**Background**

Small conveyors, turntables and feeders break chains, gearboxes and goods when something jams. Their builders need a friction torque limiter. It sits on the driven shaft, drives a chain sprocket, slips above a set torque, and drives again by itself once the jam is cleared. The machine builder supplies the sprocket, so the limiter is sold without one.

**Goals**

- The slip torque can be set on the machine anywhere from 16 to 48 N m, and is the same in both directions.
- Setting takes one spanner and no more than 150 N on a 250 mm handle. The setting can then be locked.
- The sprocket stays centred while it slips, and the shaft's bearings feel no axial load from the limiter.
- It survives a jam of 10 seconds with the shaft turning at 60 rpm.
- Worn parts can be changed without taking the limiter off its shaft.

**Constraints**

- Shaft: 20 mm, with a 6 x 6 key to DIN 6885.
- Sprockets: for No. 40 chain, 22 teeth or more, bored 41 +0.05/0 mm. They are usually 7.2 mm wide, at most 9 mm, with flat sides finished to Ra 1.6.
- Room: 75 mm in diameter, which is what the chain leaves free beside the smallest sprocket, and 55 mm along the shaft.
- Mass: 650 g at most, without the sprocket.
- Surroundings: dry, indoors, under the machine's chain guard.
- Volume: 10,000 a year. This is a cheap catalogue item, so cost weighs heavily.
- The maker is a power transmission firm with lathes, mills, grinders and presses. It buys bar, forgings, powder metal parts, springs, castings, mouldings, heat treatment and plating from regular suppliers.

**Design reasoning**

**What a jam asks of the limiter**

The brief wants up to 48 N m. Dry friction scatters, so I rate the unit at 54 N m. On the smallest sprocket, with a pitch radius of 44.6 mm, that is a chain pull of 54 / 0.0446 = 1.2 kN. At the key it is 54 / 0.010 = 5.4 kN.

Slipping at 60 rpm makes 54 x 6.28 = 340 W, or 3.4 kJ in 10 seconds. Spread over about 0.5 kg of metal at 480 J/kg K, that is a rise of 14 K. This average calls for no cooling fins, but the rubbing faces get hotter, and their temperature is still to be tested.

**Gripping the sprocket from both sides**

The sprocket is squeezed between two loose friction rings, one against a flange on the hub and one against a sliding plate that turns with the hub. Torque is then 2 x friction x force x radius. With a coefficient of 0.3 and a run-in mean radius of 25.1 mm, 3.6 kN gives 2 x 0.3 x 3,600 x 0.0251 = 54 N m.

If only the flange drove, the plate could be a plain ring. Even at the full 75 mm diameter, the mean radius would be 27.6 mm and the force 54,000 / (0.3 x 27.6) = 6.5 kN. The springs would have to give nearly twice the force, and at the rated 54 N m the spanner would need about 157 N, which is over the limit.

The diameter is 65 mm. At 55 mm the pressure on the sprocket would be 3.8 MPa, against 1.8 MPa here. At 75 mm, plate and flange alone would add about 67 g, most of the mass in hand, for a tenth more torque.

**A barrel that carries its own clamp force**

The hub has a long barrel, and one nut on it squeezes the whole stack against the flange. The barrel takes the reaction in tension, so none reaches the shaft's bearings. Three bolts through flange and plate would carry only 1.2 kN each, but the fitter would have to tighten them equally or the plate would tilt.

The thread is M35 x 1.5. The keyway's corners lie 13.15 mm from the axis, which leaves 3.4 mm of wall under the thread's root. M30 x 1.5 would leave 0.9 mm. Tension at the thread is about 3,600 / 508 = 7 MPa.

Two flats on the barrel, 30.6 mm apart, turn the plate. They lie square to the keyway, because a keyway under a flat would leave only 2.5 mm. The plate carries half the torque, 27 N m, which is 27 / (2 x 0.00844) = 1.6 kN at each flat's edge. The thread begins 30 mm from the rear face, so with a 7.2 mm sprocket the plate drives on plain barrel for 3.6 of its 4.5 mm.

**3.6 kN in a short length**

With the widest sprocket, plate, washer and nut in place, the 55 mm limit leaves 11.8 mm for springs. A coil spring round the barrel needs wire of about 8 mm, and three coils of that are 24 mm long.

Two disc springs, 61 mm across and 1.5 mm thick, need under 5 mm. They are nested, so their forces add: an estimated 3.6 kN at 1.0 mm of squeeze, out of 1.59 mm to flat. Set face to face, the same pair would give half the force, or 27 N m at that squeeze per spring. Two thin springs also let the user leave one out for low settings.

**Centring the sprocket without gripping the centring ring**

Turning the barrel itself to 41 mm would save a piece, but every slip would then wear the hub. An oil-filled bronze bush fills the gap instead. It has 0.05 to 0.11 mm of play on the barrel and 0.02 to 0.09 mm in the sprocket. The chain pull gives 1,200 / (35 x 3.9) = 9 MPa at 0.11 m/s, which suits this bronze for short slips: it makes 1.0 MPa m/s, where 1.8 is the usual limit.

The bush is 4.5 mm long, so a 7.2 mm sprocket lets the two facings wear by 2.7 mm in all before the bush is clamped. The barrel stays round up to 23.2 mm from the rear, as far as the bush can drift with that sprocket.

**Setting it and keeping it set**

Full torque comes 240 degrees of nut after the springs touch. With grease (friction 0.15) the nut takes 3.6 kN x 6.0 mm = 22 N m, or about 90 N on the handle.

A washer with the same two-flat hole as the plate sits between springs and nut. It has twelve tabs. The fitter folds one onto a flat of the nut, and the two line up every 30 degrees.

**Making 10,000 a year**

- **Hub:** sand cast iron. A steel slug of 65 x 48 mm weighs 1.25 kg, over twice the finished unit. The hub is cast solid with the barrel down, and a boss about as thick as the barrel lets the riser feed it. Boss and ribs have 3 degrees of draft. Bore, barrel and friction face are turned in one chucking.
- **Facings:** phenolic friction compound, hot pressed as plain rings with 1 degree of draft, then skimmed on both faces.
- **Bush:** pressed and sintered bronze, brought to size inside and out. It has one level and small chamfers.
- **Plate and washer:** stamped from S355 and soft DC01, and zinc plated. The plate's friction face is then ground bare.
- **Springs:** blanked, coned, hardened and phosphated. Electroplating would risk hydrogen cracking.
- **Nut:** free-cutting steel hexagon bar, 50 mm across flats, turned and zinc plated.
- **Bought:** one M5 x 6 cup-point set screw, which bears on the key and stays below the boss.

**Order of assembly**

Start the set screw and stand the hub barrel up. Add facing, bush, facing, plate, both springs with their outer rims towards the plate, washer and nut. For delivery the nut goes 20 degrees past contact, which holds the bare stack together. The user takes the stack off from the nut end, fits the sprocket round the bush, and sets the torque.

**Check against the brief**

- **16 to 48 N m, both directions:** to be tested. The calculation gives 14 to 54 N m at a friction coefficient of 0.3.
- **Spanner force:** met, about 90 N of the 150 N allowed, with thread and face greased.
- **Locking:** missed between the 30-degree steps, so a locked setting can lie half a step off the one wanted. Near the bottom of the range one step is about 9 N m with two springs and 4 N m with one. The washer needs finer steps, unless the buyer, still to be asked, can use these.
- **Centred sprocket:** met within the play of the two fits, at most (0.11 + 0.09) / 2 = 0.10 mm off the barrel's axis.
- **No axial load on bearings:** met, since the clamp force closes within the hub.
- **10-second jam:** to be tested for face temperature.
- **Service on the shaft:** met where the nut faces the shaft's free end. Facings, bush, plate and springs come off past the nut end, and only the hub with its set screw stays on the shaft.
- **Shaft and key:** met, with a 20 H7 bore and a 6 JS9 keyway, 22.8 mm over the bore.
- **Sprockets up to 9 mm:** they fit, with 5 turns of thread engaged at the worst setting. The plate then has only 1.8 mm on plain barrel and bears on thread crests for the rest, and the bush can drift 1.8 mm onto the flats, where its load rises to 1,200 / (35 x 2.4) = 14 MPa. Whether flats and bush last like this isn't shown, and must be worked out before release.
- **Room:** met, 65 x 48 mm in 75 x 55 mm. The nut stays inside the barrel's end even with the widest sprocket.
- **Mass:** met, 550 g against 650 g.
- **Surroundings:** met, since dry indoor air suits the plated, phosphated and bare parts. The chain must be oiled sparingly, so that no oil reaches the friction faces.
- **Cost:** not costed. It needs suppliers' prices for 10,000 a year.

The main weakness is wear. The springs are stiff, so 0.1 mm of wear costs about 5% of the top setting and 0.3 mm costs 18%, while 0.17 mm takes all of the lowest. The nut must be reset after running in and at each service, and one spring is the better choice below 27 N m. The springs must never be run flat, where stress at the bore reaches an estimated 1,930 MPa. Oil or rust on the bare friction faces changes the torque.

design.py (build123d, millimetres) builds the pieces and their assembly, and ends with product, the parts list, where each made piece names the folder of its shop programs. Its other words: bodies: what moves as one, the first standing still; joints: a tree, each at 0 in the pose drawn; after: joints that move first; holds_by: the pair that keeps a setting, or hand, or load; followers: pushed along until they touch; springs: their two ends; order: each copy with the way it comes from, and how far; show: about six seconds of the product at work; stands: false if it is held, hung or bolted down; comes_out: pulls right out; part_of: the larger machine; yearly: how many are made in a year; spec: the ratings, loads, sizes and flows of such a product; tolerances: datums, sizes and fits that matter, by piece.

FILE: design.py
"""Friction torque limiter, 65 mm, 14 to 54 N m, as sold without a sprocket. Pieces are built along z, rear side first."""
from math import ceil, hypot, radians, tan

from build123d import *


OUTER_D, LENGTH = 65, 48

# Hub; its keyway points to +x
FLANGE_BACK, FLANGE_FACE = 9.2, 12.8
BOSS_D, BOSS_CHAMFER, DRAFT = 39, 0.5, 3
RIBS = 3  # evenly spaced, one opposite the keyway
RIB_W, RIB_AT_RIM, RIB_SLOPE = 13, 6.8, 23
CAST_FILLET, CAST_CORNER, CAST_ROUND = 3, 5, 2
THREAD_D, PITCH = 35, 1.5  # ISO metric fine thread M35 x 1.5
THREAD_END = 30  # far enough for one spring on worn facings; the plate drives on the plain barrel behind it
BARREL_D = THREAD_D - 0.05  # the bush's running fit, and the thread's 6g crest
BARREL_CHAMFER, RIM_CHAMFER = 1.8, 0.3
RELIEF_W, RELIEF_DEPTH = 1.5, 0.4
FLATS, FLAT_PLAY = 30.8, 0.2
BORE_D, BORE_CHAMFER = 20, 0.8  # ISO 286 shaft bore 20 H7
KEY_W, KEY_DEPTH = 6, 2.8  # DIN 6885 keyway for a 6 x 6 key
KEY_FIT = 0.015  # JS9: plus or minus on its width
KEY_FLOOR = BORE_D / 2 + KEY_DEPTH
KEY_PLAY = 0.3  # over the key, which the set screw takes up
SCREW_D, SCREW_L, SCREW_AT = 5, 6, 4  # ISO 4029 M5 x 6 over the key
SCREW_PITCH, SOCKET_AF, SOCKET_DEPTH = 0.8, 2.5, 2.3
CUP_D, CUP_DEPTH = 2.5, 0.7  # its point bites into the key

# Friction pack
FREE_BORE = THREAD_D + 0.3  # facings, plate and washer slide over the thread
HOLE_CORNER = 1  # leaves the flats of the holes as wide as the barrel's
FACING_T = 3.2
FACING_DRAFT = 1  # on both edges, for the mould
BUSH_D, BUSH_L = 41 - 0.03, 4.5  # seat for a sprocket bored 41 +0.05/0
BUSH_CHAMFER, BUSH_LAND = 0.3, 0.2
PLATE_T, PLATE_ROUND = 4.5, 1

# Disc springs, drawn free: each rim stands half of PRELOAD into its seat
SPRINGS, SPRING_D, SPRING_T, SPRING_ROUND = 2, 61, 1.5, 0.4
SPRING_BORE = THREAD_D + 0.6  # the barrel guides both springs, with the play of DIN 2093
SPRING_RISE = 1.7
SPRING_SLOPE = SPRING_RISE / ((SPRING_D - SPRING_BORE) / 2)
SPRING_NEST = SPRING_T * hypot(1, SPRING_SLOPE)  # the thickness along the axis
SPRING_EDGE = SPRING_ROUND * (SPRING_SLOPE + SPRING_NEST / SPRING_T - 1)  # the height that a rounded bearing edge loses
SPRING_TRAVEL = SPRING_RISE - 2 * SPRING_EDGE

# Lock washer
WASHER_D, WASHER_ROOT_D, WASHER_T = 58, 50.5, 1
TABS, TAB_W, TAB_ROUND = 12, 6.5, 0.5

# Nut
NUT_AF, NUT_H = 50, 9.5  # for a 50 mm spanner
NUT_FACE_D, NUT_BEVEL, NUT_MOUTH = 51, 30, 0.3

# Setting, with a sprocket fitted. With friction 0.3 at the run-in radius of 25.1, the pair of springs gives 14 N m
# (0.93 kN) when squeezed 0.17, 54 N m (3.6 kN) at 1, and 65 N m when flat. A wear of 0.1 costs 5% of the top setting
# and 0.3 costs 18%, so the nut is reset after running in and at each service. Under 27 N m one spring holds it better.
SOLD_TURN, RATED_TURN = 20, 240  # degrees of nut after the springs touch; as sold, 0.5 kN keeps the bare pack together
PRELOAD = PITCH * SOLD_TURN / 360
RATED_NM, RATED_N = 54, 3600
# The facings may wear by as much as the sprocket is wider than the bush: 2.7 in all with the usual one, for No. 40 chain
USUAL_SPROCKET, WIDEST_SPROCKET = 7.2, 9

# The stack, from the hub's rear face
BUSH_AT = FLANGE_FACE + FACING_T
FRONT_FACING_AT = BUSH_AT + BUSH_L
FLAT_END = BUSH_AT + USUAL_SPROCKET  # the barrel is round where the bush floats
PLATE_AT = FRONT_FACING_AT + FACING_T
SPRING_AT = PLATE_AT + PLATE_T - SPRING_EDGE - PRELOAD / 2
WASHER_AT = PLATE_AT + PLATE_T + SPRINGS * SPRING_NEST + SPRING_TRAVEL - PRELOAD
NUT_AT = WASHER_AT + WASHER_T
KEYWAY_ANGLE = 149
NUT_ANGLE = 29


def hub_back(d=OUTER_D, rear=0, face=FLANGE_FACE):
    """Boss, flange and ribs as cast: a disc with a conical back, hollowed between the ribs."""
    slope = tan(radians(RIB_SLOPE))
    with BuildPart(mode=Mode.PRIVATE) as hollows:
        with BuildSketch(Plane.XY.offset(FLANGE_BACK)) as plan:
            Circle(OUTER_D)
            Circle(BOSS_D / 2, mode=Mode.SUBTRACT)
            with PolarLocations(OUTER_D / 2, RIBS, start_angle=180):
                Rectangle(OUTER_D + RIB_W, RIB_W, mode=Mode.SUBTRACT)
            fillet(plan.vertices(), CAST_CORNER)
        extrude(amount=-FLANGE_FACE, taper=-DRAFT)
        fillet(hollows.edges().group_by(Axis.Z)[-1], CAST_FILLET)
    with BuildPart() as back:
        with BuildSketch(Plane.XZ):
            Polygon((0, rear), (OUTER_D / 2 - (RIB_AT_RIM - rear) / slope, rear),
                    (d / 2, RIB_AT_RIM + (d - OUTER_D) / 2 * slope), (d / 2, face), (0, face), align=None)
        revolve(axis=Axis.Z)
        add(hollows.part, mode=Mode.SUBTRACT)
        crests = back.edges(Select.NEW).filter_by(lambda e: hypot(e.center().X, e.center().Y) < d / 2 - 0.1)
        fillet(crests, CAST_ROUND)
        with BuildSketch(Plane.XY.offset(FLANGE_BACK)):  # the boss stands full to the rear face, round the set screw
            Circle(BOSS_D / 2)
        extrude(amount=rear - FLANGE_BACK, taper=DRAFT)
    return back.part


def make_hub():
    with BuildPart() as hub:
        add(hub_back())
        chamfer(hub.edges().sort_by(Axis.Z)[0], BOSS_CHAMFER)
        chamfer(hub.edges().sort_by(Axis.Z)[-1], RIM_CHAMFER)
        with BuildSketch(Plane.XY.offset(FLANGE_FACE)):  # barrel
            Circle(BARREL_D / 2)
        extrude(amount=LENGTH - FLANGE_FACE)
        chamfer(hub.edges().sort_by(Axis.Z)[-1], BARREL_CHAMFER)
        with BuildSketch(Plane.XY.offset(FLANGE_FACE)):  # relief at the barrel's root
            Circle(THREAD_D / 2)
            Circle(BARREL_D / 2 - RELIEF_DEPTH, mode=Mode.SUBTRACT)
        extrude(amount=RELIEF_W, mode=Mode.SUBTRACT)
        with BuildSketch(Plane.XY.offset(FLAT_END)):  # flats
            Circle(THREAD_D)
            Rectangle(OUTER_D, FLATS - FLAT_PLAY, mode=Mode.SUBTRACT)
        extrude(amount=LENGTH, mode=Mode.SUBTRACT)
        Hole(BORE_D / 2)
        chamfer(hub.edges(Select.LAST).filter_by(GeomType.CIRCLE), BORE_CHAMFER)
        Box(KEY_FLOOR, KEY_W, LENGTH, align=(Align.MIN, Align.CENTER, Align.MIN), mode=Mode.SUBTRACT)
        with BuildSketch(Plane.YZ):  # set screw's thread
            with Locations((0, SCREW_AT)):
                Circle(SCREW_D / 2)
        extrude(amount=OUTER_D / 2, mode=Mode.SUBTRACT)
    return hub.part


def make_friction_facing(stock=0):
    """Both faces carry the stock for finishing."""
    with BuildPart() as facing:
        with BuildSketch(Plane.XZ):
            with Locations((FREE_BORE / 2, -stock)):
                Trapezoid((OUTER_D - FREE_BORE) / 2, FACING_T + 2 * stock, 90 - FACING_DRAFT, align=Align.MIN)
        revolve(axis=Axis.Z)
    return facing.part


def make_bush(stock=0):
    """Each chamfer ends in a land, which spares the punches. Bore and outside carry the stock for sizing."""
    wall, middle = (BUSH_D - THREAD_D) / 2, (BUSH_D + THREAD_D) / 4
    with BuildPart() as bush:
        with BuildSketch(Plane.XZ) as section:
            with Locations((middle, BUSH_L / 2)):
                Rectangle(wall - 2 * BUSH_LAND, BUSH_L)
                chamfer(section.vertices(), BUSH_CHAMFER)
                Rectangle(wall + 2 * stock, BUSH_L - 2 * BUSH_CHAMFER)
        revolve(axis=Axis.Z)
    return bush.part


def two_flat_hole(flats=FLATS):
    """Slides along the barrel, and turns with its flats."""
    with BuildSketch() as hole:
        Circle(FREE_BORE / 2)
        Rectangle(OUTER_D, flats, mode=Mode.INTERSECT)
        fillet(hole.vertices().filter_by(lambda v: abs(v.Y) > FLATS / 4), HOLE_CORNER)
    return hole.sketch


def make_pressure_plate():
    with BuildPart() as plate:
        with BuildSketch():
            Circle(OUTER_D / 2)
        extrude(amount=PLATE_T)
        fillet(plate.edges().sort_by(Axis.Z)[-1], PLATE_ROUND)
        extrude(two_flat_hole(), PLATE_T, mode=Mode.SUBTRACT)
    return plate.part


def make_disc_spring():
    with BuildPart() as spring:
        with BuildSketch(Plane.XZ) as section:
            Polygon((SPRING_D / 2, 0), (SPRING_D / 2, SPRING_NEST),
                    (SPRING_BORE / 2, SPRING_RISE + SPRING_NEST), (SPRING_BORE / 2, SPRING_RISE), align=None)
            fillet(section.vertices(), SPRING_ROUND)
        revolve(axis=Axis.Z)
    return spring.part


def washer_outline():
    with BuildSketch() as star:
        Circle(WASHER_ROOT_D / 2)
        with PolarLocations(WASHER_ROOT_D / 2, TABS, start_angle=180 / TABS):
            Rectangle(WASHER_D - WASHER_ROOT_D, TAB_W)
        fillet(star.vertices(), TAB_ROUND)
    return star.sketch


def make_lock_washer():
    with BuildPart() as washer:
        extrude(washer_outline(), WASHER_T)
        extrude(two_flat_hole(), WASHER_T, mode=Mode.SUBTRACT)
    return washer.part


def make_adjusting_nut():
    with BuildPart() as nut:
        with BuildSketch():
            RegularPolygon(NUT_AF / 2, 6, major_radius=False)
            Circle(THREAD_D / 2, mode=Mode.SUBTRACT)
        extrude(amount=NUT_H)
        chamfer(nut.edges().filter_by(GeomType.CIRCLE), NUT_MOUTH)
        with BuildSketch(Plane.XZ):  # bevel on the outer corners
            with Locations((NUT_FACE_D / 2, NUT_H)):
                Rectangle(NUT_H, NUT_H, rotation=-NUT_BEVEL, align=Align.MIN)
        revolve(axis=Axis.Z, mode=Mode.SUBTRACT)
    return nut.part


def make_set_screw():
    """Bought; its top face lies on z = 0."""
    with BuildPart() as screw:
        Cylinder(SCREW_D / 2, SCREW_L, align=(Align.CENTER, Align.CENTER, Align.MAX))
        chamfer(screw.edges().sort_by(Axis.Z)[0], (SCREW_D - CUP_D) / 2)
        with Locations((0, 0, CUP_DEPTH / 2 - SCREW_L)):
            Cone(CUP_D / 2, 0, CUP_DEPTH, mode=Mode.SUBTRACT)
        with BuildSketch():
            RegularPolygon(SOCKET_AF / 2, 6, major_radius=False)
        extrude(amount=-SOCKET_DEPTH, mode=Mode.SUBTRACT)
    return screw.part


def on_axis(z, angle=0):
    """The place of a piece that lies z from the hub's rear face; the nut end points to -x."""
    return Plane((-z, 0, OUTER_D / 2), x_dir=(0, -1, 0), z_dir=(-1, 0, 0)).location * Rot(0, 0, KEYWAY_ANGLE + angle)


def spot(z, r=0):
    """A point z from the hub's rear face and r from the axis."""
    return (on_axis(z) * Pos(r, 0)).position


if __name__ == "__main__":
    facing, spring = make_friction_facing(), make_disc_spring()
    assembly = Compound(children=[
        on_axis(0) * make_hub(),  # Hub-1
        on_axis(SCREW_AT) * Pos(KEY_FLOOR + SCREW_L, 0) * Rot(0, 90, 0) * make_set_screw(),  # Set screw-1
        on_axis(FLANGE_FACE) * facing,  # Friction facing-1
        on_axis(BUSH_AT) * make_bush(),  # Bush-1
        on_axis(FRONT_FACING_AT) * facing,  # Friction facing-2
        on_axis(PLATE_AT) * make_pressure_plate(),  # Pressure plate-1
        *[on_axis(SPRING_AT + i * SPRING_NEST) * spring for i in range(SPRINGS)],  # Disc spring
        on_axis(WASHER_AT) * make_lock_washer(),  # Lock washer-1
        on_axis(NUT_AT, NUT_ANGLE) * make_adjusting_nut(),  # Adjusting nut-1
    ])

OUT, RADIAL = [-1, 0, 0], Plane(on_axis(0)).x_dir
THREAD = {"d": THREAD_D, "pitch": PITCH}
OPENING = WIDEST_SPROCKET - BUSH_L
OPEN_TURN = SOLD_TURN + OPENING / PITCH * 360  # the nut leaves room for the widest sprocket
FLAT_TURN = SOLD_TURN - SPRING_TRAVEL / PITCH * 360  # the springs are flat
OFF_TURN = ceil((LENGTH - NUT_AT) / PITCH) * 360  # the nut is off
PLATE_OFF, FACING_OFF = LENGTH - PLATE_AT + 1, LENGTH - FRONT_FACING_AT + 1
STACK = ["Friction facing-1", "Bush-1", "Friction facing-2", "Pressure plate-1",
         "Disc spring-1", "Disc spring-2", "Lock washer-1", "Adjusting nut-1"]

product = {
    "name": "Friction torque limiter",
    "yearly": 10000,
    "pieces": {
        "Hub": {"folder": "hub", "material": "cast iron", "finish": "steel",
                "threads": [{"male": True, **THREAD, "from": [0, 0, THREAD_END], "to": [0, 0, LENGTH]}]},
        # A fibre-filled phenolic friction compound
        "Friction facing": {"folder": "friction_facing", "material": "bakelite", "finish": "#221f24 plastic"},
        "Bush": {"folder": "bush", "material": "sintered bronze", "finish": "bronze"},
        "Pressure plate": {"folder": "pressure_plate", "material": "structural steel S355", "finish": "zinc steel"},
        # 51CrV4, phosphated and oiled
        "Disc spring": {"folder": "disc_spring", "material": "spring steel", "finish": "blackened steel"},
        "Lock washer": {"folder": "lock_washer", "material": "steel DC01", "finish": "zinc steel"},
        "Adjusting nut": {"folder": "adjusting_nut", "material": "free-cutting steel 11SMnPb30", "finish": "zinc steel",
                          "threads": [{"male": False, **THREAD, "from": [0, 0, 0], "to": [0, 0, NUT_H]}]},
        "Set screw": {"bought": f"ISO4029 M{SCREW_D}x{SCREW_L} cup point set screw 45H", "material": "alloy steel",
                      "finish": "blackened steel", "grams": 0.6,
                      "threads": [{"male": True, "d": SCREW_D, "pitch": SCREW_PITCH, "from": [0, 0, 0], "to": [0, 0, -SCREW_L]}]},
    },
    "bodies": {
        "bush": ["Bush-1"],
        "hub": ["Hub-1", "Friction facing-1"],
        "screw": ["Set screw-1"],
        "facing": ["Friction facing-2"],
        "plate": ["Pressure plate-1", "Disc spring-1"],
        "washer": ["Lock washer-1", "Disc spring-2"],
        "nut": ["Adjusting nut-1"],
    },
    "joints": [
        # In use the facings grip the user's sprocket, which carries the rated torque, and leave the bush free
        {"name": "slip", "type": "hinge", "on": "bush", "moves": "hub", "at": spot(BUSH_AT), "axis": OUT,
         "holds_by": ["Friction facing-2", "Bush-1"]},
        # Its stop, and what keeps it tight, is the key of the user's shaft
        {"name": "set screw", "type": "screw", "on": "hub", "moves": "screw", "at": spot(SCREW_AT, KEY_FLOOR), "axis": RADIAL,
         "pitch": SCREW_PITCH, "range": [-KEY_PLAY / SCREW_PITCH * 360, (BOSS_D / 2 - KEY_FLOOR) / SCREW_PITCH * 360],
         "comes_out": True},
        # Once it is set, the fitter also locks it by folding a washer tab for good onto one of its flats
        {"name": "adjust", "type": "screw", "on": "hub", "moves": "nut", "at": spot(NUT_AT), "axis": OUT,
         "pitch": PITCH, "range": [FLAT_TURN, OFF_TURN], "comes_out": True, "holds_by": ["Adjusting nut-1", "Lock washer-1"]},
        # A sprocket moves plate and facing outward, and they come back as the facings wear
        {"name": "plate", "type": "slide", "on": "hub", "moves": "plate", "at": spot(PLATE_AT), "axis": OUT,
         "range": [0, PLATE_OFF], "comes_out": True, "after": {"adjust": OFF_TURN}},
        {"name": "sprocket gap", "type": "slide", "on": "hub", "moves": "facing", "at": spot(FRONT_FACING_AT), "axis": OUT,
         "range": [0, FACING_OFF], "comes_out": True, "after": {"adjust": OFF_TURN, "plate": PLATE_OFF}},
        # From springs flat to springs free. The washer slides on the barrel's flats and comes off by itself
        {"name": "squeeze", "type": "slide", "on": "plate", "moves": "washer", "at": spot(WASHER_AT), "axis": OUT,
         "range": [PRELOAD - SPRING_TRAVEL, PRELOAD]},
    ],
    "followers": [{"joint": "squeeze", "between": ["Lock washer-1", "Adjusting nut-1"], "toward": 1}],
    "springs": [{"copy": f"Disc spring-{i + 1}", "from": ["plate", spot(SPRING_AT + i * SPRING_NEST, SPRING_D / 2)],
                 "to": ["washer", spot(SPRING_AT + (i + 1) * SPRING_NEST + SPRING_RISE, SPRING_BORE / 2)]}
                for i in range(SPRINGS)],
    "order": [{"put": ["Hub-1"]},
              {"put": ["Set screw-1"], "from": RADIAL, "travel": 25},
              *[{"put": [copy], "from": OUT, "travel": 40} for copy in STACK]],
    "show": [{"move": {"adjust": OPEN_TURN}, "seconds": 1},
             {"move": {"plate": OPENING, "sprocket gap": OPENING}, "seconds": 0.5},
             {"move": {"plate": 0, "sprocket gap": 0}, "seconds": 0.5},
             {"move": {"adjust": SOLD_TURN - RATED_TURN}, "seconds": 1.5},
             {"move": {"slip": 540}, "seconds": 3, "steady": True}],
    "stands": False,
    "part_of": "conveyor chain drive",
    "tolerances": {
        "Hub": {"general": "ISO 2768-mK", "datums": [[0, OUTER_D / 2 - 5, FLANGE_FACE], [0, BORE_D / 2, LENGTH / 2]],
                "features": [{"at": [0, BORE_D / 2, LENGTH / 2], "size": "H7", "ra": 1.6},
                             {"at": [0, BARREL_D / 2, BUSH_AT + BUSH_L / 2], "size": "h8", "position": 0.05},
                             *[{"at": [KEY_FLOOR - 1, side * KEY_W / 2, LENGTH / 2], "place": KEY_FIT / 2} for side in (1, -1)],
                             {"at": [KEY_FLOOR, 0, LENGTH / 2], "place": 0.05},
                             {"at": [0, OUTER_D / 2 - 5, FLANGE_FACE], "place": 0.03, "ra": 1.6}]},
        "Friction facing": {"datums": [[OUTER_D / 2 - 5, 0, 0]],
                            "features": [{"at": [OUTER_D / 2 - 5, 0, FACING_T], "place": 0.03}]},
        "Pressure plate": {"features": [{"at": [OUTER_D / 2 - 5, 0, 0], "place": 0.03, "ra": 1.6}]},
        "Bush": {"features": [{"at": [BUSH_D / 2, 0, BUSH_L / 2], "size": "js7"},
                              {"at": [THREAD_D / 2, 0, BUSH_L / 2], "size": "H7"}]},
    },
    "spec": {"size": [LENGTH, OUTER_D, OUTER_D], "grams": 550, "rpm": 1800,
             "mates": [["Hub-1", f"keyed hub {BORE_D}"], ["Bush-1", "sprocket bore 41"]],
             # With a spanner: 22 N m at the rated setting, the thread and the nut's face greased
             "work": [{"drive": "adjust", "by": "arm", "out": "squeeze", "travel": SPRING_TRAVEL, "newtons": RATED_N}],
             "loads": [{"joint": "slip", "newton_metres": RATED_NM},
                       {"on": "Pressure plate-1", "newtons": RATED_N, "way": [1, 0, 0]}]},
}
